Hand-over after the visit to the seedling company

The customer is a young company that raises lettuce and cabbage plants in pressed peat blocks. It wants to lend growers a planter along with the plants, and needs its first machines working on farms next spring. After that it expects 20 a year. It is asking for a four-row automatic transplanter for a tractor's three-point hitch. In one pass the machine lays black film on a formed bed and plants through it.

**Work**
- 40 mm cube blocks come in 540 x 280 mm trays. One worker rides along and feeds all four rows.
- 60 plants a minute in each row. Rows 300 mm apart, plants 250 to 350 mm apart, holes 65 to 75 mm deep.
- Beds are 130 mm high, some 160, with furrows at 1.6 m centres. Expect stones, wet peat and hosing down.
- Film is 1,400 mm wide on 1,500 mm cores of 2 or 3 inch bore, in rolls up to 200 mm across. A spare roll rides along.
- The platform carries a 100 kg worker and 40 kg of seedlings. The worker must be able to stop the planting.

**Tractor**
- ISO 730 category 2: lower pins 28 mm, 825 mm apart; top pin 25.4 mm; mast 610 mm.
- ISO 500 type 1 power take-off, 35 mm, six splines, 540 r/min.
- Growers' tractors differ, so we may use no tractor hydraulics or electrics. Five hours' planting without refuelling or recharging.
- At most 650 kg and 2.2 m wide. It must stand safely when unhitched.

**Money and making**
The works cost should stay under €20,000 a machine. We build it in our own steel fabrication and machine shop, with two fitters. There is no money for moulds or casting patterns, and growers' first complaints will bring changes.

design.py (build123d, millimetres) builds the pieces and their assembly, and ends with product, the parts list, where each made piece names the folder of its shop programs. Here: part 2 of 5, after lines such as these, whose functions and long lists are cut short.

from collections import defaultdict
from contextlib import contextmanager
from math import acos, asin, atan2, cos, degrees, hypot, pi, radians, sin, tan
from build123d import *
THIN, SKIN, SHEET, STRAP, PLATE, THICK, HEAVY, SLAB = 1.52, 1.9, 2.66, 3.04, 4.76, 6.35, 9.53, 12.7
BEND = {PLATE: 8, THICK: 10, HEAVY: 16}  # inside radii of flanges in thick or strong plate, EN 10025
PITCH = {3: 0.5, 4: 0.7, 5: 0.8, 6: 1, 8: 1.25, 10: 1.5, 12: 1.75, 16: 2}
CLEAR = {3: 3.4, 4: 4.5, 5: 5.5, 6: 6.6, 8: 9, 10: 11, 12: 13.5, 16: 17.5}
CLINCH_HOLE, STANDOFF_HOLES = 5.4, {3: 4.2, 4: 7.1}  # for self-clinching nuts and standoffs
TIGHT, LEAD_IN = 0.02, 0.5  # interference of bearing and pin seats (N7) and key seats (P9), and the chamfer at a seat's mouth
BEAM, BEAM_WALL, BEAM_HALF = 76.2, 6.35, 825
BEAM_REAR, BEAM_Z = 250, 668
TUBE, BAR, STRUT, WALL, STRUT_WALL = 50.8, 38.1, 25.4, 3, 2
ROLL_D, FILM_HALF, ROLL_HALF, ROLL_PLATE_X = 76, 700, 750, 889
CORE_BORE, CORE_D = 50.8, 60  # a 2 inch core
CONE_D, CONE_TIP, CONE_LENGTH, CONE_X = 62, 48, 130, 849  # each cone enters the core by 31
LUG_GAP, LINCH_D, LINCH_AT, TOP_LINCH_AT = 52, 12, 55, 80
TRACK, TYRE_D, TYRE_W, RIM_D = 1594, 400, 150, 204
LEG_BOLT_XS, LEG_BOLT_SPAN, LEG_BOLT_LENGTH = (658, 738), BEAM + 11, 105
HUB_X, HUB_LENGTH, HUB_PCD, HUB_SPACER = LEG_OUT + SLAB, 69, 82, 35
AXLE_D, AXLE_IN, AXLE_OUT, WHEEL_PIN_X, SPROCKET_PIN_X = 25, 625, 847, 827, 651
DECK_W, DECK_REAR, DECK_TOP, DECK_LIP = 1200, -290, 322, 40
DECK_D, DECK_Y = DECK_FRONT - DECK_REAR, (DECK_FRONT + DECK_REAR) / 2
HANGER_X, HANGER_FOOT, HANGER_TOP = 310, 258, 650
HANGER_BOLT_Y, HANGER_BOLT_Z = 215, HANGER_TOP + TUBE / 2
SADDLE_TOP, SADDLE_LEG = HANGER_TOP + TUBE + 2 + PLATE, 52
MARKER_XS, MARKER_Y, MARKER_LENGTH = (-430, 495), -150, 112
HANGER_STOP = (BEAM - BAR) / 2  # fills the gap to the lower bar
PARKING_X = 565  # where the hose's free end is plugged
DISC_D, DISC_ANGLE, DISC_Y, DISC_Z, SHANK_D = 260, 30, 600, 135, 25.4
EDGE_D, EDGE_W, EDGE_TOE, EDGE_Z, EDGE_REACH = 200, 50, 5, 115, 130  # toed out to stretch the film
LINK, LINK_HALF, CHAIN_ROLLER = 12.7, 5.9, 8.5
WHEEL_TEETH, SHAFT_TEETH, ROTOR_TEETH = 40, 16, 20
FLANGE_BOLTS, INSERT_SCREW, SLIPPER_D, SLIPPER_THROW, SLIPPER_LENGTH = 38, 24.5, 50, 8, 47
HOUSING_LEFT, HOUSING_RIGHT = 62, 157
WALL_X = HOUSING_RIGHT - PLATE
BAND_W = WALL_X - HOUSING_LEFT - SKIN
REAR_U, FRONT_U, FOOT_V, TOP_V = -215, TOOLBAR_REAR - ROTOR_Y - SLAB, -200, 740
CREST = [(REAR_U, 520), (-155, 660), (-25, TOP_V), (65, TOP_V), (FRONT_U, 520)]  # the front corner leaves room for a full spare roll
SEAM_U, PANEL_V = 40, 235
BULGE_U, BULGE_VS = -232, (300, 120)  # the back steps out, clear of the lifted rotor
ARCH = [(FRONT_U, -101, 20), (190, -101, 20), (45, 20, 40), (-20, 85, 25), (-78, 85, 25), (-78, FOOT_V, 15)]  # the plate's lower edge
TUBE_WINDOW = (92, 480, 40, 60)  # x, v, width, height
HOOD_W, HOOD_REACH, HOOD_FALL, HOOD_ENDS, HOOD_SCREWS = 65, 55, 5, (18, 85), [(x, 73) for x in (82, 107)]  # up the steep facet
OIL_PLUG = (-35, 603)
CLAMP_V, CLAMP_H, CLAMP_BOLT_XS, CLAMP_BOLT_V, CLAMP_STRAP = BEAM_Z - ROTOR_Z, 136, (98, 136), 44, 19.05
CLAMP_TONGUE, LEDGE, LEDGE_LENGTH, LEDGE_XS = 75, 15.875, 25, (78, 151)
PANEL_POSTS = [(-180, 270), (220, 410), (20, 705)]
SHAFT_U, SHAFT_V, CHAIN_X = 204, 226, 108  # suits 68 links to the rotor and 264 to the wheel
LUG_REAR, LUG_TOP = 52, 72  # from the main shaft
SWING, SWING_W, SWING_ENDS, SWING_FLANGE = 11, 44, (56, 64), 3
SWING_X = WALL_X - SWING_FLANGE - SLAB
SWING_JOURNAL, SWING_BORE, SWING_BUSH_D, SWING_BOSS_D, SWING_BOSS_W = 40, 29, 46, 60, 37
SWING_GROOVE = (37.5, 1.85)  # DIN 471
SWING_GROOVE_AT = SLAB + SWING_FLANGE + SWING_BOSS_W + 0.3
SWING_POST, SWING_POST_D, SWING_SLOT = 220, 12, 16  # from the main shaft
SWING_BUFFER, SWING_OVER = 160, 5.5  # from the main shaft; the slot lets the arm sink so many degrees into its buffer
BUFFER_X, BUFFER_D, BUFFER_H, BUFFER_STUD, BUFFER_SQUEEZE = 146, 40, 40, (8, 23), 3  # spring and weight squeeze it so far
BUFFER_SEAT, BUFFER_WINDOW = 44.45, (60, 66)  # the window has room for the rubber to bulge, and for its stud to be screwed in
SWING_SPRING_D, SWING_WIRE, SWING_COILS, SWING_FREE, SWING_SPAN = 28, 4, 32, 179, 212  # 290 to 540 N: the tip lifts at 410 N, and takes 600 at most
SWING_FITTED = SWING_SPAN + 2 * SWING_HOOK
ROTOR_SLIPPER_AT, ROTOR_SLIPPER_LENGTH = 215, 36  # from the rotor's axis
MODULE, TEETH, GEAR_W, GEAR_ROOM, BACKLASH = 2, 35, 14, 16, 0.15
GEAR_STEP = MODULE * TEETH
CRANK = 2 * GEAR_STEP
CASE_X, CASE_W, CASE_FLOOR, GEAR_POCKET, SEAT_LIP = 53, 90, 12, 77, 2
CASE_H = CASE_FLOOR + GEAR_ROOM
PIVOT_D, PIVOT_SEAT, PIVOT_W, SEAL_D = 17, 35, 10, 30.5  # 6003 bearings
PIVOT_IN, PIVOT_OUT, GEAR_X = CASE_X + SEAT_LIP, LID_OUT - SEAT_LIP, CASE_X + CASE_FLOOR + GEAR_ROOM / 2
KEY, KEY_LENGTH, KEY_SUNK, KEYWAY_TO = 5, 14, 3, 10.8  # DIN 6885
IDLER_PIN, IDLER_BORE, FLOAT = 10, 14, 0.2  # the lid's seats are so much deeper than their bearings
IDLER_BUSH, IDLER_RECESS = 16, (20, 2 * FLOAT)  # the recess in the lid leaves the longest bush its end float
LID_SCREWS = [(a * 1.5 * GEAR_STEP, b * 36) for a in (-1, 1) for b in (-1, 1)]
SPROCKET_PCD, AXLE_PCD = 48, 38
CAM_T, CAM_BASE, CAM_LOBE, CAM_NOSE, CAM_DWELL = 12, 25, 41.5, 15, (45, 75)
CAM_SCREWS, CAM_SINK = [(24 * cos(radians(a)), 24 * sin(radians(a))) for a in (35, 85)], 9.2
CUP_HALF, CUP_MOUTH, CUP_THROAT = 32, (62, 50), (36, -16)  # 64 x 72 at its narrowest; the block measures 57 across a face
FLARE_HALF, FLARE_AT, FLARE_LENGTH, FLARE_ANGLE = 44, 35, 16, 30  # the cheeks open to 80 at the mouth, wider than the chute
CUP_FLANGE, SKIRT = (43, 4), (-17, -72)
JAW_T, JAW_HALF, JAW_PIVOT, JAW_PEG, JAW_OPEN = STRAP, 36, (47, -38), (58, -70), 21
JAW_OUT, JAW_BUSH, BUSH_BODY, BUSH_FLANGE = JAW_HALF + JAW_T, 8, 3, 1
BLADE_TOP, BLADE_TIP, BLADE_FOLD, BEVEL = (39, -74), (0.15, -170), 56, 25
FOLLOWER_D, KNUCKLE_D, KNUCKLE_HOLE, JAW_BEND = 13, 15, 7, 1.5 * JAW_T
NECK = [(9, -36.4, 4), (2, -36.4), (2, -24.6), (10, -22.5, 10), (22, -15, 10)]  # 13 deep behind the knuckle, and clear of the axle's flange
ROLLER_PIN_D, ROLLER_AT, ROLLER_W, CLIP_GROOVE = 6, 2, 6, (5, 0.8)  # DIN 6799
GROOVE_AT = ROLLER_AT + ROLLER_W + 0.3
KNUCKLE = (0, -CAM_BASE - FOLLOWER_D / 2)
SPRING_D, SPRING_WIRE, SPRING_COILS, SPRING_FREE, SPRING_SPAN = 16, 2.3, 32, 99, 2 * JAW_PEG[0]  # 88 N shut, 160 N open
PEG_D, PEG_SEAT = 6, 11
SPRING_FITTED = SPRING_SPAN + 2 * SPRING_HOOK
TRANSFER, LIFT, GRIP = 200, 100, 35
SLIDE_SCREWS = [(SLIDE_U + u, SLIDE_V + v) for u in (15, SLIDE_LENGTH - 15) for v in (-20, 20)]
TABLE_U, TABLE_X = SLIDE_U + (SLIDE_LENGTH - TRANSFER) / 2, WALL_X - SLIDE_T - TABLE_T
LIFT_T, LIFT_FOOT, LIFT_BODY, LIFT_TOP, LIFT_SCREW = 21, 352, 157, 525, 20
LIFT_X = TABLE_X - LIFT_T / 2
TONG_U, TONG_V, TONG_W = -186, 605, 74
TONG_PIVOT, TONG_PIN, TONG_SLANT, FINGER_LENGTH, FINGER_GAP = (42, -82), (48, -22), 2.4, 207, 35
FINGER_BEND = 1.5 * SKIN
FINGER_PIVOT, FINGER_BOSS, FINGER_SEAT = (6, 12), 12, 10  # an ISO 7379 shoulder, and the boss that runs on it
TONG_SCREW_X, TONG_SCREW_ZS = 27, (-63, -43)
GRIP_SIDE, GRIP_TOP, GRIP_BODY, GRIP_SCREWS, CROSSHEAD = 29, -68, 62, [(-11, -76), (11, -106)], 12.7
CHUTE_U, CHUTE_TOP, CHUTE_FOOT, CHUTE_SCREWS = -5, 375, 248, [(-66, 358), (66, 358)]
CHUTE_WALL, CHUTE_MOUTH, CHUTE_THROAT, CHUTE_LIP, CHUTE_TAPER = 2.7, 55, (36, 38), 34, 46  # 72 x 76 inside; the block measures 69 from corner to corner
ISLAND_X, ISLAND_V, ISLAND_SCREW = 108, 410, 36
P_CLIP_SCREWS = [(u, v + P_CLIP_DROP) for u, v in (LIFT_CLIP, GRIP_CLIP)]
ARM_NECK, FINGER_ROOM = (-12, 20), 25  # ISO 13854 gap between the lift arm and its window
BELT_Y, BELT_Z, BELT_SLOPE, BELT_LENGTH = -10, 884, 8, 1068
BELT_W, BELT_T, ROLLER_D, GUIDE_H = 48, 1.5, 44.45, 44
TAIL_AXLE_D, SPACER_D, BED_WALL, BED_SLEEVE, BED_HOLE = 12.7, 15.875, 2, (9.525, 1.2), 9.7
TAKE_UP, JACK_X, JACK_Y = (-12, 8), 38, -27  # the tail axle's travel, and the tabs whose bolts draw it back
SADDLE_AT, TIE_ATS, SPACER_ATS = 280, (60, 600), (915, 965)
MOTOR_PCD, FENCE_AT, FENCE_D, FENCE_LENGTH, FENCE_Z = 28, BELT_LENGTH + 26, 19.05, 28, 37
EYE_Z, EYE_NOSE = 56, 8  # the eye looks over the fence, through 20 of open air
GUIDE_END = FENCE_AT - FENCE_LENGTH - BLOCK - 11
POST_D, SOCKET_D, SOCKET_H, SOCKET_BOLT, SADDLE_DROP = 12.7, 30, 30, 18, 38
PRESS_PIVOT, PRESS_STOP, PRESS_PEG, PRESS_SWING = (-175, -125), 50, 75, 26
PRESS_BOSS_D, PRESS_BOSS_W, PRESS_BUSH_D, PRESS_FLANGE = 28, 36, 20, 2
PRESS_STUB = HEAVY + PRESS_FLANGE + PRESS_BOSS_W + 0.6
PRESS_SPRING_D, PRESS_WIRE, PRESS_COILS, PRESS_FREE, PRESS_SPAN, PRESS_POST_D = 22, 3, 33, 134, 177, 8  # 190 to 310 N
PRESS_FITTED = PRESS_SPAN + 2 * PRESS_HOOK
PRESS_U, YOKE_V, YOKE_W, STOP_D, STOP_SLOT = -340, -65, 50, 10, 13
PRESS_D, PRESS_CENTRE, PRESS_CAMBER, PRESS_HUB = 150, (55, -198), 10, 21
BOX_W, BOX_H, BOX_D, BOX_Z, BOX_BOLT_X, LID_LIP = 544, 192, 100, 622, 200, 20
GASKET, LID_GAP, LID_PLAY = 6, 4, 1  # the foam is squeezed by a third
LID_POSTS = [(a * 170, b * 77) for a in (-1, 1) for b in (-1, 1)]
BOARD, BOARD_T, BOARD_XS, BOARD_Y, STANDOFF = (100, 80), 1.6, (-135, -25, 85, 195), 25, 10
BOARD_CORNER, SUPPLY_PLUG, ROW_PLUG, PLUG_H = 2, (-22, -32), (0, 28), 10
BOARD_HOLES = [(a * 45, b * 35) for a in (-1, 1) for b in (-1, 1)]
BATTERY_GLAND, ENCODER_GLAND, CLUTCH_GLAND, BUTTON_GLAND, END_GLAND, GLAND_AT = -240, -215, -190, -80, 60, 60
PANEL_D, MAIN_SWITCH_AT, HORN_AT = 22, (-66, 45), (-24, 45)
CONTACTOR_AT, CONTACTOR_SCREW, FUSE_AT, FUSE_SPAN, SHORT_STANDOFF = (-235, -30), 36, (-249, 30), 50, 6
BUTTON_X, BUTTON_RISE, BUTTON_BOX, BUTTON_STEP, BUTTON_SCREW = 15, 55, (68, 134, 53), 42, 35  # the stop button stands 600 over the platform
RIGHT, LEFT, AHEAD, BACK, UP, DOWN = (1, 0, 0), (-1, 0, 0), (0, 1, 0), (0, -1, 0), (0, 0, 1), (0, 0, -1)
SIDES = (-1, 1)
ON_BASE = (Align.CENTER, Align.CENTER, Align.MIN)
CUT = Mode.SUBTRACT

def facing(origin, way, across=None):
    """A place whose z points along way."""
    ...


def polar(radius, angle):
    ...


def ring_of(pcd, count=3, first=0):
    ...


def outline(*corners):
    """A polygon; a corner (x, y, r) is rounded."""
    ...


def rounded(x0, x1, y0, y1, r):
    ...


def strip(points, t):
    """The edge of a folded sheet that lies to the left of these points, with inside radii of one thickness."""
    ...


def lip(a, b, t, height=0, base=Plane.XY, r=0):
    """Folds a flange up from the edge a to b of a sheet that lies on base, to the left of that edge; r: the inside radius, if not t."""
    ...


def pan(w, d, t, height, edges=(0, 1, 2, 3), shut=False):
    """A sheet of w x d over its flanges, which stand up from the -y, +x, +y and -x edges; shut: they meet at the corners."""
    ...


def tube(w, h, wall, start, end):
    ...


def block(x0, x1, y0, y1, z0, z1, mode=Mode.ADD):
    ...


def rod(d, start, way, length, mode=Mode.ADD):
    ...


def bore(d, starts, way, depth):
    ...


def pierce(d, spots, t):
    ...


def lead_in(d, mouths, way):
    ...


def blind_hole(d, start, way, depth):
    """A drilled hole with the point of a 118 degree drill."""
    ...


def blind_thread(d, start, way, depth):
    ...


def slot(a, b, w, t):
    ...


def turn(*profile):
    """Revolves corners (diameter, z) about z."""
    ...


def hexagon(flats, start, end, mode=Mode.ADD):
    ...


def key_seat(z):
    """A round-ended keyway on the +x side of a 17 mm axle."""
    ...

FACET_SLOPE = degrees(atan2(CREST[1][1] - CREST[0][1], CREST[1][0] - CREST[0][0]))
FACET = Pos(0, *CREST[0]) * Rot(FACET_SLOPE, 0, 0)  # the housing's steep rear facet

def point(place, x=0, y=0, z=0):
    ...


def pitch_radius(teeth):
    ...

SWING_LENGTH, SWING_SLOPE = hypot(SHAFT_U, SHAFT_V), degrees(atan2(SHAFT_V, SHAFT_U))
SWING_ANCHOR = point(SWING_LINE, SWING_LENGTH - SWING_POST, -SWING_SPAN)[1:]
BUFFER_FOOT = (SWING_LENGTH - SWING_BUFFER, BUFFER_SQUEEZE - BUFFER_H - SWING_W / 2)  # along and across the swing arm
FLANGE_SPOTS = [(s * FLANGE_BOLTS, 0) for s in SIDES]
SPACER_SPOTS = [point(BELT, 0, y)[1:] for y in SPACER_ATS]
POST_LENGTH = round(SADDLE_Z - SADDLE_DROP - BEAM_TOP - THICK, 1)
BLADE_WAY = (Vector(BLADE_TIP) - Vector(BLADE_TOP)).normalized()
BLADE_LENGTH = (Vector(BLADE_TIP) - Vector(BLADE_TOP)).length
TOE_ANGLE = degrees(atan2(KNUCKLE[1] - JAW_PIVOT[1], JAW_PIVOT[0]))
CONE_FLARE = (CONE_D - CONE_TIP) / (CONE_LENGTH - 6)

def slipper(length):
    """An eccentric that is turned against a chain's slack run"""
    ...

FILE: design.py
# ---------------------------------------------------------------- platform
def make_platform():
    """Drawn upside down; the front flange is parted for the two arms, and welded to their sides."""
    with BuildPart() as part:
        pan(DECK_W, DECK_D, STRAP, DECK_LIP, edges=(0, 1, 3))
        end, y, gap = DECK_W / 2 - 2.5 * STRAP, DECK_D / 2 - 2 * STRAP, TUBE / 2 + 0.3
        for a, b in ((end, HANGER_X + gap), (HANGER_X - gap, gap - HANGER_X), (-HANGER_X - gap, -end)):
            lip((a, y), (b, y), STRAP, DECK_LIP)
        bore(12.5, [(-PARKING_X, DECK_D / 2, DECK_LIP * 0.6)], BACK, STRAP)
    return part.part


def make_platform_arm():
    """As wide as its hanger, whose rounded corners the welds fill"""
    with BuildPart() as part:
        tube(TUBE, TUBE, BEAM_WALL, 0, DECK_D - STRAP - STRUT)
    return part.part


def make_platform_rail():
    """Lies inside the rear flange, and leads a load on a corner into the arms"""
    end = DECK_W / 2 - 2 * STRAP - 1
    with BuildPart() as part:
        tube(STRUT, STRUT, WALL, -end, end)
    return part.part


def make_hanger():
    with BuildPart() as part:
        tube(TUBE, TUBE, BEAM_WALL, 0, HANGER_TOP - HANGER_FOOT)
    return part.part


def make_hanger_stop():
    """Bears on the lower bar, 265 under the hanger's bolt"""
    with BuildPart() as part:
        Box(HANGER_STOP, HANGER_STOP, BAR)
    return part.part


def make_hanger_head():
    with BuildPart() as part:
        tube(TUBE, TUBE, WALL, 0, 66)
        bore(CLEAR[10], [(TUBE / 2, 0, BEAM_REAR - HANGER_BOLT_Y)], LEFT, TUBE)
    return part.part


def make_hanger_saddle():
    half = TUBE / 2 + 0.4 + PLATE
    with BuildPart() as part:
        extrude(strip([(half, -SADDLE_LEG), (half, 0), (-half, 0), (-half, -SADDLE_LEG)], PLATE), 60)
        bore(CLEAR[10], [(half, HANGER_BOLT_Z - SADDLE_TOP, BEAM_REAR - HANGER_BOLT_Y)], LEFT, 2 * half)
        bore(8, [(0, 0, 45)], BACK, PLATE)
    return part.part


def make_peg_foot():
    """Spreads a knock on the peg over the platform's sheet"""
    with BuildPart() as part:
        extrude(rounded(-35, 35, -35, 35, 8), THICK)
        pierce(POST_D + 0.2, [(0, 0)], THICK)
    return part.part


def make_marker_peg():
    """Takes a row marker; none is fitted."""
    with BuildPart() as part:
        rod(POST_D, (0, 0, 0), UP, MARKER_LENGTH)
    return part.part


# ---------------------------------------------------------------- a station's housing
def press_spot(reach, angle=0):
    u, v = polar(reach, angle)
    return PRESS_PIVOT[0] + u, PRESS_PIVOT[1] + v


BULGE = [(REAR_U, BULGE_VS[0]), (BULGE_U, BULGE_VS[1]), (BULGE_U, FOOT_V)]


def make_housing_plate():
    """The station's backbone; the ear at the rear carries the conveyor, the slot ends the swing arm's lift, and its buffer stands in the window."""
    spare, (w, h) = degrees((SWING_SLOT - SWING_POST_D) / 2 / SWING_POST), BUFFER_WINDOW
    with BuildPart() as part:
        ear = [(REAR_U, 335, 6), (-362, 362, 10), (-362, 412, 10), (REAR_U, 440, 6)]
        extrude(outline(*BULGE[::-1], *ear, *[(*c, 2 * SKIN) for c in CREST], *ARCH), PLATE)
        pierce(SWING_BOSS_D + 0.3, [(SHAFT_U, SHAFT_V)], PLATE)
        for ends in ((spare - SWING_OVER, spare), (spare, SWING - spare)):
            slot(*[Vector(SHAFT_U, SHAFT_V) - Vector(polar(SWING_POST, SWING_SLOPE - a)) for a in ends], SWING_SLOT, PLATE)
        with BuildSketch():
            with Locations(Rot(0, 0, SWING_SLOPE) * Pos(*BUFFER_FOOT) * Pos(0, (h - HEAVY) / 2)):
                RectangleRounded(w, h + HEAVY, 5)
        extrude(amount=PLATE, mode=CUT)
        pierce(10, [SWING_ANCHOR], PLATE)
        pierce(PRESS_BOSS_D + 0.3, [PRESS_PIVOT], PLATE)
        pierce(8, [press_spot(PRESS_STOP), (PRESS_PIVOT[0] + PRESS_PEG, PRESS_PIVOT[1] + PRESS_SPAN), OIL_PLUG], PLATE)
        pierce(CLEAR[6], SPACER_SPOTS, PLATE)
        pierce(CLEAR[5], SLIDE_SCREWS, PLATE)
        pierce(12, [(-CRANK, 0)], PLATE)
    return part.part


def make_rear_band():
    x, v, w, h = TUBE_WINDOW
    left = HOUSING_LEFT + SKIN
    with BuildPart() as part:
        extrude(strip([(SEAM_U, TOP_V), *CREST[2::-1], *BULGE], SKIN), BAND_W)
        extrude(Plane.YZ.offset(REAR_U) * rounded(v - h / 2, v + h / 2, x - w / 2 - left, x + w / 2 - left, 5), SKIN, mode=CUT)
        bore(CLINCH_HOLE, [(REAR_U, ISLAND_V, ISLAND_X + s * ISLAND_SCREW - left) for s in SIDES], RIGHT, SKIN)
        bore(CLINCH_HOLE, [(*point(FACET, 0, along)[1:], at - left) for at, along in HOOD_SCREWS], (*polar(1, FACET_SLOPE - 90), 0), SKIN)
    return part.part


def make_tube_hood():
    """A ledge that keeps rain and soil out of the window for the tubes."""
    knee, top = (point(FACET, 0, along)[1:] for along in HOOD_ENDS)
    tip = tuple(Vector(knee) - Vector(polar(HOOD_REACH, HOOD_FALL)))[:2]
    with BuildPart() as part:
        extrude(Plane.YZ.offset(HOUSING_LEFT + SKIN) * strip([tip, knee, top], SKIN), HOOD_W)
        with Locations(*[FACET * Pos(*p) for p in HOOD_SCREWS]):
            Cylinder(CLEAR[4] / 2, SKIN, align=ON_BASE, mode=CUT)
    return part.part


def make_front_band():
    with BuildPart() as part:
        extrude(strip([(FRONT_U, CLAMP_V + CLAMP_H / 2 - 8), CREST[4], CREST[3], (SEAM_U, TOP_V)], SKIN), BAND_W)
    return part.part


CLAMP_BOLTS = [(x, s * CLAMP_BOLT_V) for x in CLAMP_BOLT_XS for s in SIDES]


def make_clamp_plate():
    """Its tongue backs the housing plate past the swing arm's boss"""
    half, right, foot = CLAMP_H / 2, HOUSING_RIGHT + 6, -CLAMP_H / 2 - CLAMP_TONGUE
    with BuildPart() as part:
        extrude(outline((HOUSING_LEFT, -half, 5), (WALL_X - 30, -half, 15), (WALL_X - 6, foot, 5), (right, foot, 5), (right, half, 5), (HOUSING_LEFT, half, 5)), SLAB)
        pierce(10, CLAMP_BOLTS, SLAB)
    return part.part


def make_clamp_ledge():
    """Two of them rest on the toolbar's top, and set the station's height; they are welded in a jig that holds the swing arm's boss"""
    with BuildPart() as part:
        Box(LEDGE, LEDGE, LEDGE_LENGTH, align=ON_BASE)
    return part.part


def make_clamp_strap():
    with BuildPart() as part:
        extrude(rounded(CLAMP_BOLT_XS[0] - 13, CLAMP_BOLT_XS[1] + 13, -CLAMP_BOLT_V - 16, CLAMP_BOLT_V + 16, 8), CLAMP_STRAP)
        pierce(CLEAR[10], CLAMP_BOLTS, CLAMP_STRAP)
    return part.part


def make_bearing_lug():
    """Stands on the clamp plate, and carries the main shaft beside the row's clutch"""
    front = FRONT_U - SHAFT_U
    with BuildPart() as part:
        extrude(outline((-LUG_REAR, -28, 15), (front, -28, 8), (front, LUG_TOP), (front - 15, LUG_TOP, 10), (-LUG_REAR, 22, 15)), HEAVY)
        pierce(38, [(0, 0)], HEAVY)
        pierce(8, FLANGE_SPOTS, HEAVY)
    return part.part


def make_buffer_seat():
    """A disc that lies across the housing plate on the sill of its window, welded underneath from both sides"""
    with BuildPart() as part:
        rod(BUFFER_SEAT, (0, 0, 0), UP, HEAVY)
        pierce(BUFFER_STUD[0], [(0, 0)], HEAVY)
    return part.part


def make_panel_post():
    with BuildPart() as part:
        rod(POST_D, (0, 0, 0), UP, BAND_W)
        blind_thread(5, (0, 0, 0), UP, 12)
    return part.part


def make_side_panel():
    """Shuts the picker's cylinders in; the lift arm moves in its window."""
    with BuildPart() as part:
        u, v = SHAFT_U - LUG_REAR - 6, SHAFT_V + LUG_TOP + 10
        step = [(FRONT_U, v), (u, v, 30), (u, PANEL_V, 10), (REAR_U, PANEL_V)]
        extrude(outline(*[(*c, 2 * SKIN) for c in CREST], *step), SKIN)
        rear, front = TABLE_U + ARM_NECK[0], TABLE_U + ARM_NECK[1] + TRANSFER
        extrude(rounded(rear - FINGER_ROOM, front + FINGER_ROOM, LIFT_TOP - FINGER_ROOM, LIFT_TOP + LIFT + PLATE + FINGER_ROOM, FINGER_ROOM), SKIN, mode=CUT)
        pierce(CLEAR[5], PANEL_POSTS, SKIN)
        pierce(CLINCH_HOLE, [(CHUTE_U + u, v) for u, v in CHUTE_SCREWS] + P_CLIP_SCREWS, SKIN)
    return part.part


def make_chute():
    """Leads the block from the tongs to the duckbill; however it is turned, it can't wedge"""
    height, wall = CHUTE_TOP - CHUTE_FOOT, CHUTE_WALL
    throat, mouth = [half + wall for half in CHUTE_THROAT], (HOUSING_LEFT, CHUTE_MOUTH)
    sizes = ((0, throat), (height - CHUTE_LIP - CHUTE_TAPER, throat), (height - CHUTE_LIP, mouth), (height, mouth))
    with BuildPart() as part:
        for inset, mode in ((0, Mode.ADD), (wall, CUT)):
            loft([Plane.XY.offset(z) * rounded(inset - x, x - inset, inset - y, y - inset, 6 - inset) for z, (x, y) in sizes], ruled=True, mode=mode)
        block(HOUSING_LEFT - wall, HOUSING_LEFT, -76, 76, height - CHUTE_LIP, height)
        bore(CLEAR[4], [(HOUSING_LEFT, u, v - CHUTE_FOOT) for u, v in CHUTE_SCREWS], LEFT, wall)
    return part.part


# ---------------------------------------------------------------- swing arm
SLIPPER_HOLES = [(ROTOR_SLIPPER_AT, 2 * SLIPPER_THROW * k - pitch_radius(ROTOR_TEETH) - LINK_HALF - SLIPPER_D / 2) for k in range(4)]


def make_swing_arm():
    """Drawn from the rotor's axis. As the chain wears, its slipper is turned, and moved from hole to hole: that takes up 23 of slack."""
    half, (along, across) = SWING_W / 2, SLIPPER_HOLES[0]
    with BuildPart() as part:
        with BuildSketch():
            with Locations((SWING_LENGTH / 2, 0)):
                Rectangle(SWING_LENGTH, SWING_W)
            for at, d in zip((0, SWING_LENGTH), SWING_ENDS):
                with Locations((at, 0)):
                    Circle(d / 2)
            add(outline((along - 28, -half), (along - 16, across - 14, 10), (along + 16, across - 14, 10), (along + 28, -half)))
        extrude(amount=SLAB)
        pierce(SWING_JOURNAL + 0.2, [(SWING_LENGTH, 0)], SLAB)
        pierce(10, [(SWING_LENGTH - SWING_POST, 0)], SLAB)
        pierce(6, SLIPPER_HOLES, SLAB)
        pierce(CLEAR[6], ring_of(AXLE_PCD, first=90 - SWING_SLOPE), SLAB)
    return part.part


def make_swing_journal():
    """Welded into the arm from the left; the main shaft passes through it without touching."""
    d, (root, width), groove = SWING_JOURNAL - 0.05, SWING_GROOVE, SWING_GROOVE_AT
    end = groove + width + 4
    with BuildPart() as part:
        turn((SWING_BORE, 0), (d - 2, 0), (d, 1), (d, groove), (root, groove), (root, groove + width), (d, groove + width), (d, end - 1), (d - 2, end), (SWING_BORE, end))
    return part.part


def make_swing_boss():
    with BuildPart() as part:
        turn((SWING_BUSH_D + 1, 0), (SWING_BOSS_D, 0), (SWING_BOSS_D, SWING_BOSS_W), (SWING_BUSH_D, SWING_BOSS_W), (SWING_BUSH_D, LEAD_IN))
    return part.part


def make_swing_spring():
    return tension_spring(SWING_SPRING_D, SWING_WIRE, SWING_FITTED, SWING_POST_D)


def make_rotor_slipper():
    return slipper(ROTOR_SLIPPER_LENGTH)


# ---------------------------------------------------------------- rotor
GEAR_SPOTS = [(k * GEAR_STEP, 0) for k in range(-2, 3)]
BEARING_SPOTS, IDLER_SPOTS = GEAR_SPOTS[::2], GEAR_SPOTS[1::2]
CAM_SPOTS = [(s * (CRANK + x), s * y) for s in SIDES for x, y in CAM_SCREWS]

def case_outline():
    with BuildSketch() as shape:
        SlotCenterToCenter(2 * CRANK, CASE_W)
    return shape.sketch


def make_rotor_case():
    with BuildPart() as part:
        extrude(case_outline(), CASE_H)
        bore(GEAR_POCKET, [(*p, CASE_FLOOR) for p in GEAR_SPOTS], UP, GEAR_ROOM)
        bore(PIVOT_SEAT - TIGHT, [(*p, SEAT_LIP) for p in BEARING_SPOTS], UP, PIVOT_W)
        pierce(SEAL_D, BEARING_SPOTS, SEAT_LIP)
        pierce(IDLER_PIN - TIGHT, IDLER_SPOTS, CASE_FLOOR)
        lead_in(PIVOT_SEAT, [(*p, CASE_FLOOR) for p in BEARING_SPOTS], DOWN)
        lead_in(IDLER_PIN, [(*p, CASE_FLOOR) for p in IDLER_SPOTS], DOWN)
        pierce(4, CAM_SPOTS, CASE_FLOOR)
        for p in LID_SCREWS:
            blind_thread(5, (*p, CASE_H), DOWN, 12)
    return part.part


def make_rotor_lid():
    with BuildPart() as part:
        extrude(case_outline(), CASE_FLOOR)
        pierce(PIVOT_SEAT - TIGHT, BEARING_SPOTS, PIVOT_W + FLOAT)
        pierce(SEAL_D, BEARING_SPOTS, CASE_FLOOR)
        pierce(IDLER_PIN + 0.03, IDLER_SPOTS, CASE_FLOOR)
        lead_in(PIVOT_SEAT, [(*p, 0) for p in BEARING_SPOTS], UP)
        pierce(IDLER_RECESS[0], IDLER_SPOTS, IDLER_RECESS[1])
        lead_in(IDLER_PIN, [(*p, IDLER_RECESS[1]) for p in IDLER_SPOTS], UP)
        pierce(CLEAR[5], LID_SCREWS, CASE_FLOOR)
        pierce(6, ring_of(SPROCKET_PCD), CASE_FLOOR)
    return part.part


def gear_outline():
    """20 degree involute teeth, one of them on +x."""
    pitch, angle = MODULE * TEETH / 2, radians(20)
    base, root, tip = pitch * cos(angle), pitch - 1.25 * MODULE, pitch + MODULE
    half = lambda r: degrees((pi * MODULE / 2 - BACKLASH) / (2 * pitch) + tan(angle) - angle - tan(acos(base / r)) + acos(base / r))
    flank = [(root, half(base) + 0.35), (pitch - 1, half(pitch - 1)), (pitch + 0.6, half(pitch + 0.6)), (tip, half(tip))]
    with BuildSketch() as shape:
        with BuildLine():
            for k in range(TEETH):
                middle = k * 360 / TEETH
                up, down = ([polar(r, middle + s * a) for r, a in flank] for s in SIDES)
                knee = [polar(base + 0.2, middle + s * half(base + 0.2)) for s in SIDES]
                Line(up[0], knee[0])
                ThreePointArc(knee[0], up[2], up[3])
                ThreePointArc(up[3], polar(tip, middle), down[3])
                ThreePointArc(down[3], down[2], knee[1])
                Line(knee[1], down[0])
                Line(down[0], polar(root, middle + 360 / TEETH - flank[0][1]))
        make_face()
    return shape.sketch


def make_gear():
    """The fixed sun, and the planet on each duckbill's axle. Left soft: in grease, 65 N at the tip press the flanks with 380 MPa.
    At 215 N the row's clutch slips, with 100 MPa in the roots and 240 on the key."""
    with BuildPart() as part:
        extrude(gear_outline(), GEAR_W / 2, both=True)
        Cylinder(13, GEAR_ROOM)
        Cylinder(PIVOT_D / 2 + 0.01, GEAR_ROOM, mode=CUT)
        for s in SIDES:
            lead_in(PIVOT_D, [(0, 0, s * GEAR_ROOM / 2)], (0, 0, -s))
        block(0, KEYWAY_TO, -KEY / 2, KEY / 2, -GEAR_ROOM, GEAR_ROOM, CUT)
    return part.part


def make_idler():
    with BuildPart() as part:
        extrude(gear_outline(), GEAR_W / 2, both=True)
        Cylinder(IDLER_BORE / 2, GEAR_W, mode=CUT)
        lead_in(IDLER_BORE, [(0, 0, GEAR_W / 2)], DOWN)
    return part.part


def make_rotor_axle():
    """Stands out from the swing arm, with z along the station's x from the arm."""
    tip, shoulder = PIVOT_IN + 0.2 - SWING_X, PIVOT_OUT - SWING_X
    with BuildPart() as part:
        turn((0, tip), (PIVOT_D - 1, tip), (PIVOT_D, tip + 0.5), (PIVOT_D, shoulder), (24, shoulder), (24, -10), (50, -10), (50, 0), (0, 0))
        blind_thread(8, (0, 0, tip), UP, 14)
        bore(6, [(*p, 0) for p in ring_of(AXLE_PCD)], DOWN, 10)
        key_seat(GEAR_X - SWING_X)
    return part.part


def make_cup_axle():
    """Its flange is welded all round, and spreads a push on the tip over the cheek."""
    face, (flange, thick) = CUP_HALF + SHEET, CUP_FLANGE
    tip, shoulder = PIVOT_OUT - 0.2 - face, PIVOT_IN - face
    with BuildPart() as part:
        turn((0, -2.4), (9.8, -2.4), (9.8, 0), (flange, 0), (flange, thick), (22, thick), (22, shoulder), (PIVOT_D, shoulder), (PIVOT_D, tip - 0.5), (PIVOT_D - 1, tip), (0, tip))
        blind_thread(8, (0, 0, tip), DOWN, 12)
        key_seat(GEAR_X - face)
    return part.part


def make_cam():
    """A tangent cam: base circle, straight flanks, two noses and a dwell."""
    reach = CAM_LOBE - CAM_NOSE
    flank = degrees(acos((CAM_BASE - CAM_NOSE) / reach))
    on_nose = lambda centre, angle: Vector(polar(reach, centre)) + Vector(polar(CAM_NOSE, angle))
    first, last = CAM_DWELL
    with BuildPart() as part:
        with BuildSketch():
            with BuildLine():
                ThreePointArc(polar(CAM_BASE, last + flank), polar(CAM_BASE, 240), polar(CAM_BASE, first - flank))
                ThreePointArc(polar(CAM_LOBE, first), polar(CAM_LOBE, (first + last) / 2), polar(CAM_LOBE, last))
                for centre, off in ((first, -flank), (last, flank)):
                    Line(polar(CAM_BASE, centre + off), on_nose(centre, centre + off))
                    ThreePointArc(on_nose(centre, centre + off), on_nose(centre, centre + off / 2), polar(CAM_LOBE, centre))
            make_face()
        extrude(amount=CAM_T)
        pierce(24, [(0, 0)], CAM_T)
        pierce(CLEAR[4], CAM_SCREWS, CAM_T)
        with Locations(*CAM_SCREWS):
            Cone(CAM_SINK / 2, 0, CAM_SINK / 2, align=ON_BASE, mode=CUT)
    return part.part


def make_cup_wall():
    """A cheek with a flared rim and one sloping wall; two of them make the funnel."""
    low, high = Vector(CUP_THROAT), Vector(CUP_MOUTH)
    way = (high - low).normalized()
    out = Vector(way.Y, -way.X)
    a, b = (tuple(p - out * SHEET)[:2] for p in (low, high))
    far = [(-p.X, p.Y) for p in (high + out * 1.5 * SHEET, low + out * 1.5 * SHEET)]
    ear, root, (rise, spread) = JAW_PIVOT[0] + 9, FLARE_AT - SHEET, polar(FLARE_LENGTH, FLARE_ANGLE)
    with BuildPart() as part:
        extrude(outline(a, b, (*far[0], 2), far[1], (-ear, -30, 4), (-ear, -48, 6), (ear, -48, 6), (ear, -30, 4), tuple(Vector(a) - way * 4)[:2]), SHEET)
        extrude(rounded(-FLARE_HALF - SHEET, FLARE_HALF + SHEET, root, high.Y + SHEET, 1), SHEET, mode=CUT)
        extrude(Plane.YZ * strip([(root, 0), (FLARE_AT, 0), (FLARE_AT + rise, -spread)], SHEET), FLARE_HALF, both=True)
        lip(a, b, SHEET, 2 * CUP_HALF + SHEET)
        pierce(10, [(0, 0)], SHEET)
        pierce(6.2, [(s * JAW_PIVOT[0], JAW_PIVOT[1]) for s in SIDES], SHEET)
    return part.part


def make_cup_skirt():
    """Leads the block from the funnel's throat to within the blades."""
    with BuildPart() as part:
        extrude(rounded(-CUP_HALF, CUP_HALF, *SKIRT[::-1], 1), SHEET)
    return part.part


def blade_plane(s):
    """The outer face of a jaw's blade: y runs to the tip, z into the duckbill."""
    inward = Vector(0, s * BLADE_WAY.Y, -BLADE_WAY.X)
    return Plane(Vector(0, s * BLADE_TOP[0], BLADE_TOP[1]) - inward * JAW_T, x_dir=(-s, 0, 0), z_dir=inward)


def jaw(s):
    """A pointed blade between two cheeks. The front jaw's knuckle presses on the rear jaw's toe."""
    base, flat, (pivot, _) = blade_plane(s), JAW_HALF - JAW_BEND, JAW_PIVOT
    fold = lambda along: (s * (p := base.from_local_coords((0, along, JAW_BEND + JAW_T))).Y, p.Z)
    if s > 0:
        arm = NECK
    else:
        toe, face = Pos(-pivot, JAW_PIVOT[1]) * Rot(0, 0, TOE_ANGLE), -KNUCKLE_D / 2 - 0.02
        corners = [(pivot + 5, -17, 2), (pivot + 5, face, 1), (pivot - 11, face, 4), (pivot - 19, 7, 3)]
        arm = [(-(p := point(toe, a, b))[0], p[1], r) for a, b, r in corners]
    cheek = [fold(0), fold(BLADE_FOLD), (0.3, fold(BLADE_FOLD)[1] + 2), (0.3, -70), (17, -53, 4), *arm, (pivot + 10, -28, 8), (pivot + 20, -66, 8), (pivot + 19, -79, 5), fold(-3)]
    with BuildPart() as part:
        extrude(base * outline((-flat, 0), (flat, 0), (flat, BLADE_FOLD + 3), (5, BLADE_LENGTH), (-5, BLADE_LENGTH), (-flat, BLADE_FOLD + 3)), JAW_T)
        lip((flat, 0), (flat, BLADE_FOLD), JAW_T, base=base, r=JAW_BEND)
        lip((-flat, BLADE_FOLD), (-flat, 0), JAW_T, base=base, r=JAW_BEND)
        for x in (-JAW_OUT, JAW_HALF):
            extrude(Plane.YZ.offset(x) * outline(*[(s * c[0], *c[1:]) for c in cheek]), JAW_T)
            if s > 0:
                rod(KNUCKLE_D, (x, *KNUCKLE), RIGHT, JAW_T)
        edge = Plane(base.from_local_coords((0, 0, 0)), x_dir=base.y_dir, z_dir=base.x_dir)
        extrude(edge * outline((BLADE_LENGTH, JAW_T), (BLADE_LENGTH, 0), (BLADE_LENGTH - JAW_T / tan(radians(BEVEL)), 0)), flat, both=True, mode=CUT)
        bore(JAW_BUSH, [(-JAW_OUT, s * pivot, JAW_PIVOT[1])], RIGHT, 2 * JAW_OUT)
        bore(PEG_D + 0.2, [(-JAW_OUT, s * JAW_PEG[0], JAW_PEG[1])], RIGHT, JAW_T)
        if s > 0:
            bore(KNUCKLE_HOLE, [(JAW_HALF, *KNUCKLE)], RIGHT, JAW_T)
    return part.part


def make_front_jaw():
    return jaw(1)


def make_rear_jaw():
    return jaw(-1)


def make_roller_pin():
    """Plug-welded from inside the front jaw's knuckle; a clip keeps the roller on."""
    (root, width), groove = CLIP_GROOVE, GROOVE_AT
    spigot, end = KNUCKLE_HOLE - 0.1, groove + width + 1.4
    with BuildPart() as part:
        turn((0, -2.4), (spigot, -2.4), (spigot, 0), (10, 0), (10, ROLLER_AT), (ROLLER_PIN_D, ROLLER_AT), (ROLLER_PIN_D, groove), (root, groove), (root, groove + width), (ROLLER_PIN_D, groove + width), (ROLLER_PIN_D, end), (0, end))
    return part.part


def make_cam_roller():
    """Runs dry on a steel-backed bush."""
    with BuildPart() as part:
        turn((JAW_BUSH, 0), (FOLLOWER_D, 0), (FOLLOWER_D, ROLLER_W), (JAW_BUSH, ROLLER_W))
    return part.part


def tension_spring(d, wire, length, post):
    hook = (post + wire) / 2
    with BuildPart() as part:
        turn((d - 2 * wire, 0), (d, 0), (d, length), (d - 2 * wire, length))
        bore(post, [(0, -d, z) for z in (hook, length - hook)], AHEAD, 2 * d)  # the eyes of its hooks
    return part.part


def make_jaw_spring():
    return tension_spring(SPRING_D, SPRING_WIRE, SPRING_FITTED, PEG_D)


# ---------------------------------------------------------------- picker
def make_lift_arm():
    """Reaches from the lift cylinder through the panel to the back of the tong plate"""
    fold, left, right = TONG_U + THICK + PLATE + BEND[PLATE] - TABLE_U, TONG_SCREW_X - 10, TONG_SCREW_X + 10
    rear, front = ARM_NECK
    with BuildPart() as part:
        extrude(outline((left, fold), (right, fold), (right, rear, 10), (LIFT_X - 18, rear, 5), (LIFT_X - 10, -front, 3), (TABLE_X - 1, -front, 3), (TABLE_X - 1, front, 3), (left + 15, front, 10), (left, -5, 10)), PLATE)
        lip((left, fold), (right, fold), PLATE, TONG_V + TONG_SCREW_ZS[1] + 8 - LIFT_TOP, r=BEND[PLATE])
        pierce(CLEAR[4], [(LIFT_X, s * 12) for s in SIDES], PLATE)
        bore(CLEAR[4], [(TONG_SCREW_X, fold - BEND[PLATE] - PLATE, TONG_V + z - LIFT_TOP) for z in TONG_SCREW_ZS], AHEAD, PLATE)
    return part.part


def make_tong_plate():
    x, z = TONG_PIVOT
    half = [(TONG_W / 2, 0, 3), (TONG_W / 2, z + 16, 3), (x + 8, z + 8, 5), (x + 8, z - 8, 5), (14, -122, 5)]
    with BuildPart() as part:
        extrude(outline(*half, *[(-c[0], *c[1:]) for c in half[::-1]]), THICK)
        pierce(5, [(-x, z), (x, z)], THICK)
        pierce(4, [(TONG_SCREW_X, h) for h in TONG_SCREW_ZS], THICK)
        pierce(3, GRIP_SCREWS, THICK)
    return part.part


def finger(s):
    """A hardened lever with a slanted, greased slot in its tail, and a paddle folded back to take the block."""
    (x, z), (pin_x, pin_z), fold = TONG_PIVOT, TONG_PIN, FINGER_GAP / 2 + SKIN + FINGER_BEND
    corners = [(pin_x - 7, pin_z + 10, 4), (pin_x + 7, pin_z + 10, 4), (pin_x + 8, pin_z - GRIP - 4, 6), (x + 9, z - 4, 6), (fold + 9, -166, 6),
               (fold + 9, -FINGER_LENGTH, 4), (fold, -FINGER_LENGTH), (fold, -172), (fold, -160, 6), (x - 8, z, 6), (pin_x - 7, z + 20, 6)]
    with BuildPart() as part:
        extrude(outline(*[(s * c[0], *c[1:]) for c in corners]), SKIN)
        lip(*[(s * fold, -172), (s * fold, -FINGER_LENGTH)][::s], SKIN, 40, r=FINGER_BEND)
        pierce(FINGER_SEAT, [(s * x, z)], SKIN)
        slot((s * (pin_x - TONG_SLANT / GRIP * 2), pin_z + 2), (s * (pin_x + TONG_SLANT * (1 + 2 / GRIP)), pin_z - GRIP - 2), 5.8, SKIN)
    return part.part


def make_left_finger():
    return finger(-1)


def make_right_finger():
    return finger(1)


def make_finger_boss():
    """Silver-soldered into a finger, whose tail is kept cool in a copper clamp; its length on the pivot keeps the paddle from twisting open"""
    (hole, shoulder), seat = FINGER_PIVOT, SKIN + 0.25
    with BuildPart() as part:
        turn((hole, 0), (FINGER_SEAT - 0.08, 0), (FINGER_SEAT - 0.08, seat), (FINGER_BOSS, seat), (FINGER_BOSS, shoulder - 0.1), (hole, shoulder - 0.1))
    return part.part


def make_crosshead():
    with BuildPart() as part:
        Box(2 * TONG_PIN[0] + 14, CROSSHEAD, CROSSHEAD)
        bore(5, [(0, 0, CROSSHEAD / 2)], DOWN, CROSSHEAD)
        bore(4, [(s * TONG_PIN[0], -CROSSHEAD / 2, 0) for s in SIDES], AHEAD, CROSSHEAD)
    return part.part


# ---------------------------------------------------------------- conveyor
BED_BOLTS = (SADDLE_AT, *TIE_ATS, *SPACER_ATS)


def conveyor_side(s, nose):
    """The guide is cut down at the front, where the tongs take the block. The tail is folded outward for its jack bolt."""
    low, fold, out = ROLLER_D / 2, JACK_Y + SHEET, JACK_X - TUBE / 2
    base = Plane.XY if s > 0 else Plane((0, 0, SHEET), x_dir=RIGHT, z_dir=DOWN)
    extrude(outline((fold, -low, 6), *nose, (GUIDE_END + 6, low, 3), (GUIDE_END, GUIDE_H, 4), (70, GUIDE_H, 10), (35, low, 10), (fold, low, 6)), SHEET)
    lip((fold, 12), (fold, -12), SHEET, out + 8, base=base)
    bore(CLEAR[5], [base.from_local_coords((JACK_Y, 0, out))], LEFT, SHEET)
    slot(*[(y, 0) for y in TAKE_UP], TAIL_AXLE_D + 0.3, SHEET)
    pierce(CLEAR[6], [(y, 0) for y in BED_BOLTS], SHEET)


def make_left_side():
    with BuildPart() as part:
        conveyor_side(-1, [(FENCE_AT - 4, -ROLLER_D / 2, 8), (FENCE_AT - 4, ROLLER_D / 2, 8)])
        pierce(22.2, [(BELT_LENGTH, 0)], SHEET)  # pilot and screws of a 36 mm NEMA 17 gearbox
        pierce(CLEAR[3], [(BELT_LENGTH + y, z) for y, z in ring_of(MOTOR_PCD, 4, 45)], SHEET)
    return part.part


def make_right_side():
    """Its nose is folded across the belt's end, and carries the fence and the eye"""
    fold, reach = FENCE_AT - SHEET, SHEET + TUBE / 2 + 10
    with BuildPart() as part:
        conveyor_side(1, [(fold, -ROLLER_D / 2), (fold, ROLLER_D / 2)])
        lip((fold, -16), (fold, 16), SHEET, reach, base=Plane((0, 0, SHEET), x_dir=RIGHT, z_dir=DOWN))
        block(FENCE_AT, FENCE_AT + SHEET, 16, EYE_Z + 10, SHEET - reach, SHEET - reach + 20)
        bore(CLEAR[6], [(FENCE_AT, FENCE_Z, -TUBE / 2)], RIGHT, SHEET)
        bore(8.3, [(FENCE_AT, EYE_Z, -TUBE / 2)], RIGHT, SHEET)
        pierce(12, [(BELT_LENGTH, 0)], SHEET)
    return part.part


def make_fence():
    """Stops the first block on the belt's flat run. Its face is plain, and crumbs roll off its top"""
    with BuildPart() as part:
        rod(FENCE_D, (0, 0, 0), UP, FENCE_LENGTH)
        blind_thread(6, (0, 0, 0), UP, 14)
    return part.part


def make_conveyor_bed():
    with BuildPart() as part:
        tube(TUBE, ROLLER_D, BED_WALL, 32, BELT_LENGTH - 28)
        bore(BED_HOLE, [(TUBE / 2, 0, y) for y in BED_BOLTS], LEFT, TUBE)
    return part.part


def make_bed_sleeve():
    """Keeps a bolt from crushing the bed"""
    d, wall = BED_SLEEVE
    with BuildPart() as part:
        turn((d - 2 * wall, 0), (d, 0), (d, TUBE), (d - 2 * wall, TUBE))
    return part.part


def make_drive_roller():
    """The gearbox's shaft carries one end, and a journal the other"""
    left, right = -22.5, TUBE / 2 + SHEET - BUSH_BODY - 0.3
    with BuildPart() as part:
        turn((0, left), (ROLLER_D - 1, left), (ROLLER_D, left + 0.5), (ROLLER_D, right - 0.5), (ROLLER_D - 1, right), (9.95, right), (9.95, right + 5.5), (9, right + 6), (0, right + 6))
        blind_hole(8, (0, 0, left), UP, 20)
        bore(4, [(ROLLER_D / 2, 0, -14)], LEFT, ROLLER_D / 2)
    return part.part


def make_tail_roller():
    half, hole = TUBE / 2 - 0.4, 13
    with BuildPart() as part:
        turn((hole, -half), (ROLLER_D - 1, -half), (ROLLER_D, 0.5 - half), (ROLLER_D, half - 0.5), (ROLLER_D - 1, half), (hole, half))
    return part.part


def make_tail_axle():
    half = JACK_X + 7
    with BuildPart() as part:
        rod(TAIL_AXLE_D, (0, 0, -half), UP, 2 * half)
        bore(5, [(-TAIL_AXLE_D / 2, 0, s * JACK_X) for s in SIDES], RIGHT, TAIL_AXLE_D)
    return part.part


def make_conveyor_spacer():
    length = WALL_X - TUBE / 2 - SHEET
    with BuildPart() as part:
        rod(SPACER_D, (0, 0, 0), UP, length)
        blind_thread(6, (0, 0, 0), UP, 14)
        blind_thread(6, (0, 0, length), DOWN, 14)
    return part.part


def make_conveyor_saddle():
    half = TUBE / 2 + SHEET + 0.1 + PLATE
    with BuildPart() as part:
        extrude(Plane.XZ * strip([(-half, 11), (-half, -SADDLE_DROP), (half, -SADDLE_DROP), (half, 11)], PLATE), STRUT / 2, both=True)
        bore(CLEAR[6], [(half, 0, 0)], LEFT, 2 * half)
    return part.part


def make_conveyor_post():
    with BuildPart() as part:
        rod(SPACER_D, (0, 0, 0), UP, POST_LENGTH)
    return part.part


# ---------------------------------------------------------------- press wheels
def make_press_arm():
    """Drawn as seen from the left; the slot ends its swing both ways. The wheels follow the bed from 33 under its level up to the housing's foot."""
    (u, v), fold = PRESS_PIVOT, YOKE_V - BEND[HEAVY]
    rear, front = PRESS_U - YOKE_W / 2 + 4, PRESS_U + YOKE_W / 2 - 4
    corners = [(rear, fold), (rear, fold - 32, 8), (u - 10, v - 26, 20), (u + PRESS_PEG + 14, v - 16, 8), (u + PRESS_PEG + 14, v + 16, 8), (u + PRESS_STOP + 5, v + 40, 15), (front, fold - 6, 4), (front, fold)]
    with BuildPart() as part:
        extrude(outline(*[(-c[0], *c[1:]) for c in corners]), HEAVY)
        lip((-rear, fold), (-front, fold), HEAVY, 124, r=BEND[HEAVY])
        pierce(16, [(-u, v)], HEAVY)
        pierce(8, [(-u - PRESS_PEG, v)], HEAVY)
        spare = degrees((STOP_SLOT - STOP_D) / 2 / PRESS_STOP)
        ends = [press_spot(PRESS_STOP, a) for a in (spare, PRESS_SWING - spare)]
        slot(*[(-a, b) for a, b in ends], STOP_SLOT, HEAVY)
    return part.part


def make_press_stub():
    with BuildPart() as part:
        rod(SPACER_D, (0, 0, 0), UP, PRESS_STUB)
        blind_thread(8, (0, 0, 0), UP, 13)
    return part.part


def make_press_boss():
    with BuildPart() as part:
        turn((PRESS_BUSH_D, 0), (PRESS_BOSS_D, 0), (PRESS_BOSS_D, PRESS_BOSS_W), (PRESS_BUSH_D, PRESS_BOSS_W))
        lead_in(PRESS_BUSH_D, [(0, 0, PRESS_BOSS_W)], DOWN)
    return part.part


def make_press_spring():
    return tension_spring(PRESS_SPRING_D, PRESS_WIRE, PRESS_FITTED, PRESS_POST_D)


def press_axle(s):
    """The middle of a press wheel, with z outward along its axle."""
    x, z = polar(1, -PRESS_CAMBER)
    return facing((s * PRESS_CENTRE[0], 0, PRESS_CENTRE[1]), (s * x, 0, z), AHEAD)


def make_press_yoke():
    x, _, z = point(press_axle(1), z=PRESS_HUB + PLATE)
    lean = tan(radians(PRESS_CAMBER))
    foot, top = (x - 16 * lean, z - 16), (x + (YOKE_V - z) * lean, YOKE_V)
    with BuildPart() as part:
        extrude(Plane.XZ * strip([foot, top, (-top[0], top[1]), (-foot[0], foot[1])], PLATE), YOKE_W / 2, both=True)
        with Locations(*[press_axle(s) for s in SIDES]):
            Cylinder(CLEAR[8] / 2, 30, align=ON_BASE, mode=CUT)
    return part.part


# ---------------------------------------------------------------- control box
BOARD_POSTS = [(x + a, BOARD_Y + b) for x in BOARD_XS for a, b in BOARD_HOLES]
CONTACTOR_SCREWS = [(CONTACTOR_AT[0], CONTACTOR_AT[1] + s * CONTACTOR_SCREW) for s in SIDES]
FUSE_SCREWS = [FUSE_AT, (FUSE_AT[0] + FUSE_SPAN, FUSE_AT[1])]
GLAND_XS = (BATTERY_GLAND, ENCODER_GLAND, CLUTCH_GLAND, BUTTON_GLAND, *BOARD_XS)
BUTTON_Y = PLATE + BUTTON_BOX[1] / 2


def make_control_box():
    """Lies on its back: +y is down on the machine, and it opens forward."""
    with BuildPart() as part:
        pan(BOX_W, BOX_H, SKIN, BOX_D, shut=True)  # the corners are then welded tight
        pierce(CLEAR[6], [(s * BOX_BOLT_X, BOX_Z - BEAM_Z) for s in SIDES], SKIN)
        pierce(STANDOFF_HOLES[3], BOARD_POSTS, SKIN)
        pierce(STANDOFF_HOLES[4], CONTACTOR_SCREWS + FUSE_SCREWS, SKIN)
        bore(12.3, [(x, BOX_H / 2, GLAND_AT) for x in GLAND_XS], BACK, SKIN)
        bore(12.3, [(BOX_W / 2, END_GLAND, GLAND_AT)], LEFT, SKIN)
        bore(PANEL_D + 0.3, [(BOX_W / 2, *p) for p in (MAIN_SWITCH_AT, HORN_AT)], LEFT, SKIN)
    return part.part


def make_lid_post():
    """The lid is screwed down on four of them"""
    length = BOX_D + LID_GAP - SKIN
    with BuildPart() as part:
        rod(POST_D, (0, 0, 0), UP, length)
        blind_thread(5, (0, 0, length), DOWN, 12)
    return part.part


def make_box_lid():
    with BuildPart() as part:
        pan(BOX_W + 2 * (SKIN + LID_PLAY), BOX_H + 2 * (SKIN + LID_PLAY), SKIN, LID_LIP + SKIN + LID_GAP)
        pierce(CLEAR[5], LID_POSTS, SKIN)
    return part.part


def make_button_stand():
    """Stands on the rack bar, between the two middle belts"""
    with BuildPart() as part:
        extrude(Plane.YZ * strip([(0, 0), (0, BUTTON_RISE), (PLATE + BUTTON_BOX[1], BUTTON_RISE)], PLATE), 25, both=True)
        bore(CLEAR[4], [(0, BUTTON_Y + s * BUTTON_SCREW, BUTTON_RISE) for s in SIDES], UP, PLATE)
    return part.part


def make_row_board():
    with BuildPart() as part:
        extrude(rounded(-BOARD[0] / 2, BOARD[0] / 2, -BOARD[1] / 2, BOARD[1] / 2, BOARD_CORNER), BOARD_T)
        pierce(3.2, BOARD_HOLES, BOARD_T)
    return part.part


# ---------------------------------------------------------------- bought parts, drawn to their outer sizes
FLATS = {5: 8, 6: 10, 8: 13, 10: 16, 12: 18, 16: 24}


def shank(d, length):
    turn((0, -length), (d - PITCH[d], -length), (d, PITCH[d] / 2 - length), (d, 0), (0, 0))


def hex_bolt(d, length):
    with BuildPart() as part:
        shank(d, length)
        hexagon(FLATS[d], 0, {5: 3.5, 6: 4, 8: 5.3, 10: 6.4, 12: 7.5}[d])
    return part.part


def u_bolt():
    """z = 0 is the top of the beam that it grips."""
    y, d = LEG_BOLT_SPAN / 2, 10
    with BuildPart() as part:
        with BuildLine(Plane.YZ) as path:
            FilletPolyline((-y, -LEG_BOLT_LENGTH), (-y, d / 2), (y, d / 2), (y, -LEG_BOLT_LENGTH), radius=1.5 * d)
        with BuildSketch(Plane.XY.offset(-LEG_BOLT_LENGTH)):
            with Locations((0, -y)):
                Circle(d / 2)
        sweep(path=path.line)
    return part.part


def cap_screw(d, length):
    head, key = {3: (5.5, 2.5), 4: (7, 3), 5: (8.5, 4), 6: (10, 5)}[d]
    with BuildPart() as part:
        shank(d, length)
        rod(head, (0, 0, 0), UP, d)
        hexagon(key, 0.45 * d, d, CUT)
    return part.part


def button_screw(d, length):
    head, key = {3: (5.7, 2), 4: (7.6, 2.5), 5: (9.5, 3), 8: (14, 5)}[d]
    with BuildPart() as part:
        shank(d, length)
        turn((0, 0), (head, 0), (head, 0.1 * d), (0.8 * head, 0.36 * d), (0.5 * head, 0.55 * d), (0, 0.55 * d))
        hexagon(key, 0.22 * d, 0.55 * d, CUT)
    return part.part


def countersunk_screw(d, length):
    with BuildPart() as part:
        shank(d, length)
        turn((0, 0), (2.24 * d, 0), (d, -0.62 * d), (0, -0.62 * d))
        hexagon(2.5, -1.5, 0, CUT)
    return part.part


def set_screw(d, length):
    with BuildPart() as part:
        shank(d, length)
        hexagon(d / 2, -d / 2, 0, CUT)
    return part.part


def nut(d, height, insert=0):
    with BuildPart() as part:
        hexagon(FLATS[d], 0, height)
        rod(FLATS[d] - 1, (0, 0, 0), UP, height + insert)
        pierce(d, [(0, 0)], height + insert)
    return part.part


def sleeve(inside, outside, length):
    with BuildPart() as part:
        turn((inside, 0), (outside, 0), (outside, length), (inside, length))
    return part.part


def outer_ring(inside, outside, width):
    """With its two seals, which lie a little under the faces."""
    with BuildPart() as part:
        seal = outside - 0.35 * (outside - inside)
        turn((inside, 0.4), (seal, 0.4), (seal, 0), (outside, 0), (outside, width), (seal, width), (seal, width - 0.4), (inside, width - 0.4))
    return part.part


def dowel(d, length):
    with BuildPart() as part:
        turn((0, 0), (d * 0.8, 0), (d, d / 10), (d, length - d / 10), (d * 0.8, length), (0, length))
    return part.part


def shoulder_screw(d, thread, shoulder, length, head, height):
    """z = 0 is the face that the shoulder stands on."""
    with BuildPart() as part:
        shank(d, thread)
        turn((0, 0), (shoulder, 0), (shoulder, length), (head, length), (head, length + height), (0, length + height))
        hexagon(d * 0.6, length + height * 0.4, length + height, CUT)
    return part.part


def clinch_nut():
    with BuildPart() as part:
        turn((4, -0.9), (CLINCH_HOLE, -0.9), (CLINCH_HOLE, 0), (7.9, 0), (7.9, 2), (4, 2))
    return part.part


def e_clip():
    with BuildPart() as part:
        turn((5, 0), (11, 0), (11, 0.7), (5, 0.7))
        block(0, 6, -2.05, 2.05, 0, 0.7, CUT)
    return part.part


def circlip():
    root = SWING_GROOVE[0]
    with BuildPart() as part:
        turn((root, 0), (root + 8.8, 0), (root + 8.8, 1.75), (root, 1.75))
        block(0, root, -2, 2, 0, 1.75, CUT)
    return part.part


def linchpin():
    with BuildPart() as part:
        d = LINCH_D - 1
        turn((0, -38), (d - 4, -38), (d, -33), (d, 0), (d + 3, 0), (d + 3, 13), (0, 13))
        block(0, 12, -3, 3, 6, 13)
        with Locations(facing((8.5, 0, -10), RIGHT)):
            Torus(19.2, 1.2, mode=CUT)
    return part.part


def linchpin_ring():
    """Snaps down round the end of the hitch pin."""
    with BuildPart() as part:
        with Locations(facing((8.5, 0, -10), RIGHT)):
            Torus(19.2, 1.2)
    return part.part


def gland():
    with BuildPart() as part:
        turn((0, -8), (12, -8), (12, 5.5), (16.7, 5.5), (16.7, 17), (12, 22), (0, 22))
        hexagon(15, 0, 3.5)
        bore(7.2, [(0, 0, -8)], UP, 30)
    return part.part


def tyre():
    """A ribbed implement tyre."""
    half, seat = TYRE_W / 2, TYRE_W / 2 - 18
    crown = lambda z: TYRE_D - 20 * (max(abs(z) - 8, 0) / 52) ** 2
    tread = [corner for z in (-40, -14, 14, 40) for corner in ((crown(z - 3), z - 3), (crown(z) - 12, z - 2), (crown(z) - 12, z + 2), (crown(z + 3), z + 3))]
    wall = [(RIM_D, -seat), (RIM_D + 22, -seat), (270, -half, 25), (345, -half, 30), (crown(60), -62, 10)]
    with BuildPart() as part:
        turn(*wall, *tread, *[(c[0], -c[1], *c[2:]) for c in wall[::-1]])
    return part.part

def rim():
    seat, hub = TYRE_W / 2 - 18, HUB_X + 30 + HUB_SPACER - TRACK / 2
    with BuildPart() as part:
        turn((AXLE_D + 0.1, hub), (33, hub), (33, -4), (RIM_D - 6, -4), (RIM_D - 6, -seat - 3), (RIM_D + 20, -seat - 3), (RIM_D + 20, -seat), (RIM_D, -seat), (RIM_D, seat),
             (RIM_D + 20, seat), (RIM_D + 20, seat + 3), (RIM_D - 6, seat + 3), (RIM_D - 6, 0), (40, 0), (40, 45), (AXLE_D + 0.1, 45))
        bore(6, [(20, 0, WHEEL_PIN_X - TRACK / 2)], LEFT, 40)
    return part.part


def covering_disc():
    with BuildPart() as part:
        with BuildSketch(Plane.XZ):
            with BuildLine():
                ThreePointArc((30, 43), (80, 51), (DISC_D / 2, 70))
                Line((DISC_D / 2, 70), (DISC_D / 2 - 6, 70))
                ThreePointArc((DISC_D / 2 - 6, 70), (79, 53.5), (30, 46))
                Polyline((30, 46), (0, 46), (0, 41), (12.6, 41), (12.6, 24), (8.6, 24), (8.6, 17), (22, 17), (30, 38), (30, 43))
            make_face()
        revolve(axis=Axis.Z)
    return part.part


def disc_spindle():
    with BuildPart() as part:
        turn((0, -30), (12, -30), (12, SHANK_D / 2), (22, SHANK_D / 2), (22, 16.5), (17, 16.5), (17, 24.1), (25, 24.1), (25, 40.9), (0, 40.9))
    return part.part


def edge_wheel():
    """z = 0 is the middle of its tyre."""
    half = EDGE_W / 2
    with BuildPart() as part:
        turn((0, half), (50, half), (56, 5), (140, 5), (146, half), (EDGE_D, half, 16), (EDGE_D, -half, 16), (146, -half), (140, -5), (56, -5), (50, -29), (20.1, -29), (20.1, -20), (32.1, -20), (32.1, 15), (0, 15))
    return part.part


def edge_spindle():
    with BuildPart() as part:
        inner = [(d, EDGE_REACH + z) for d, z in ((25, -30), (20, -30), (20, -19.95), (32, -19.95), (32, 14.95), (0, 14.95))]
        turn((0, -30), (12, -30), (12, SHANK_D / 2), (25, SHANK_D / 2), *inner)
    return part.part


def film_roll():
    """The cones press the mouths of its paper core."""
    nose = CONE_X - CONE_LENGTH
    end = [(CORE_BORE, nose + (CORE_BORE - CONE_TIP) / CONE_FLARE), (CONE_TIP + CONE_FLARE * (ROLL_HALF - nose), ROLL_HALF), (CORE_D, ROLL_HALF), (CORE_D, FILM_HALF), (ROLL_D, FILM_HALF)]
    with BuildPart() as part:
        turn(*end, *[(d, -z) for d, z in end[::-1]])
    return part.part
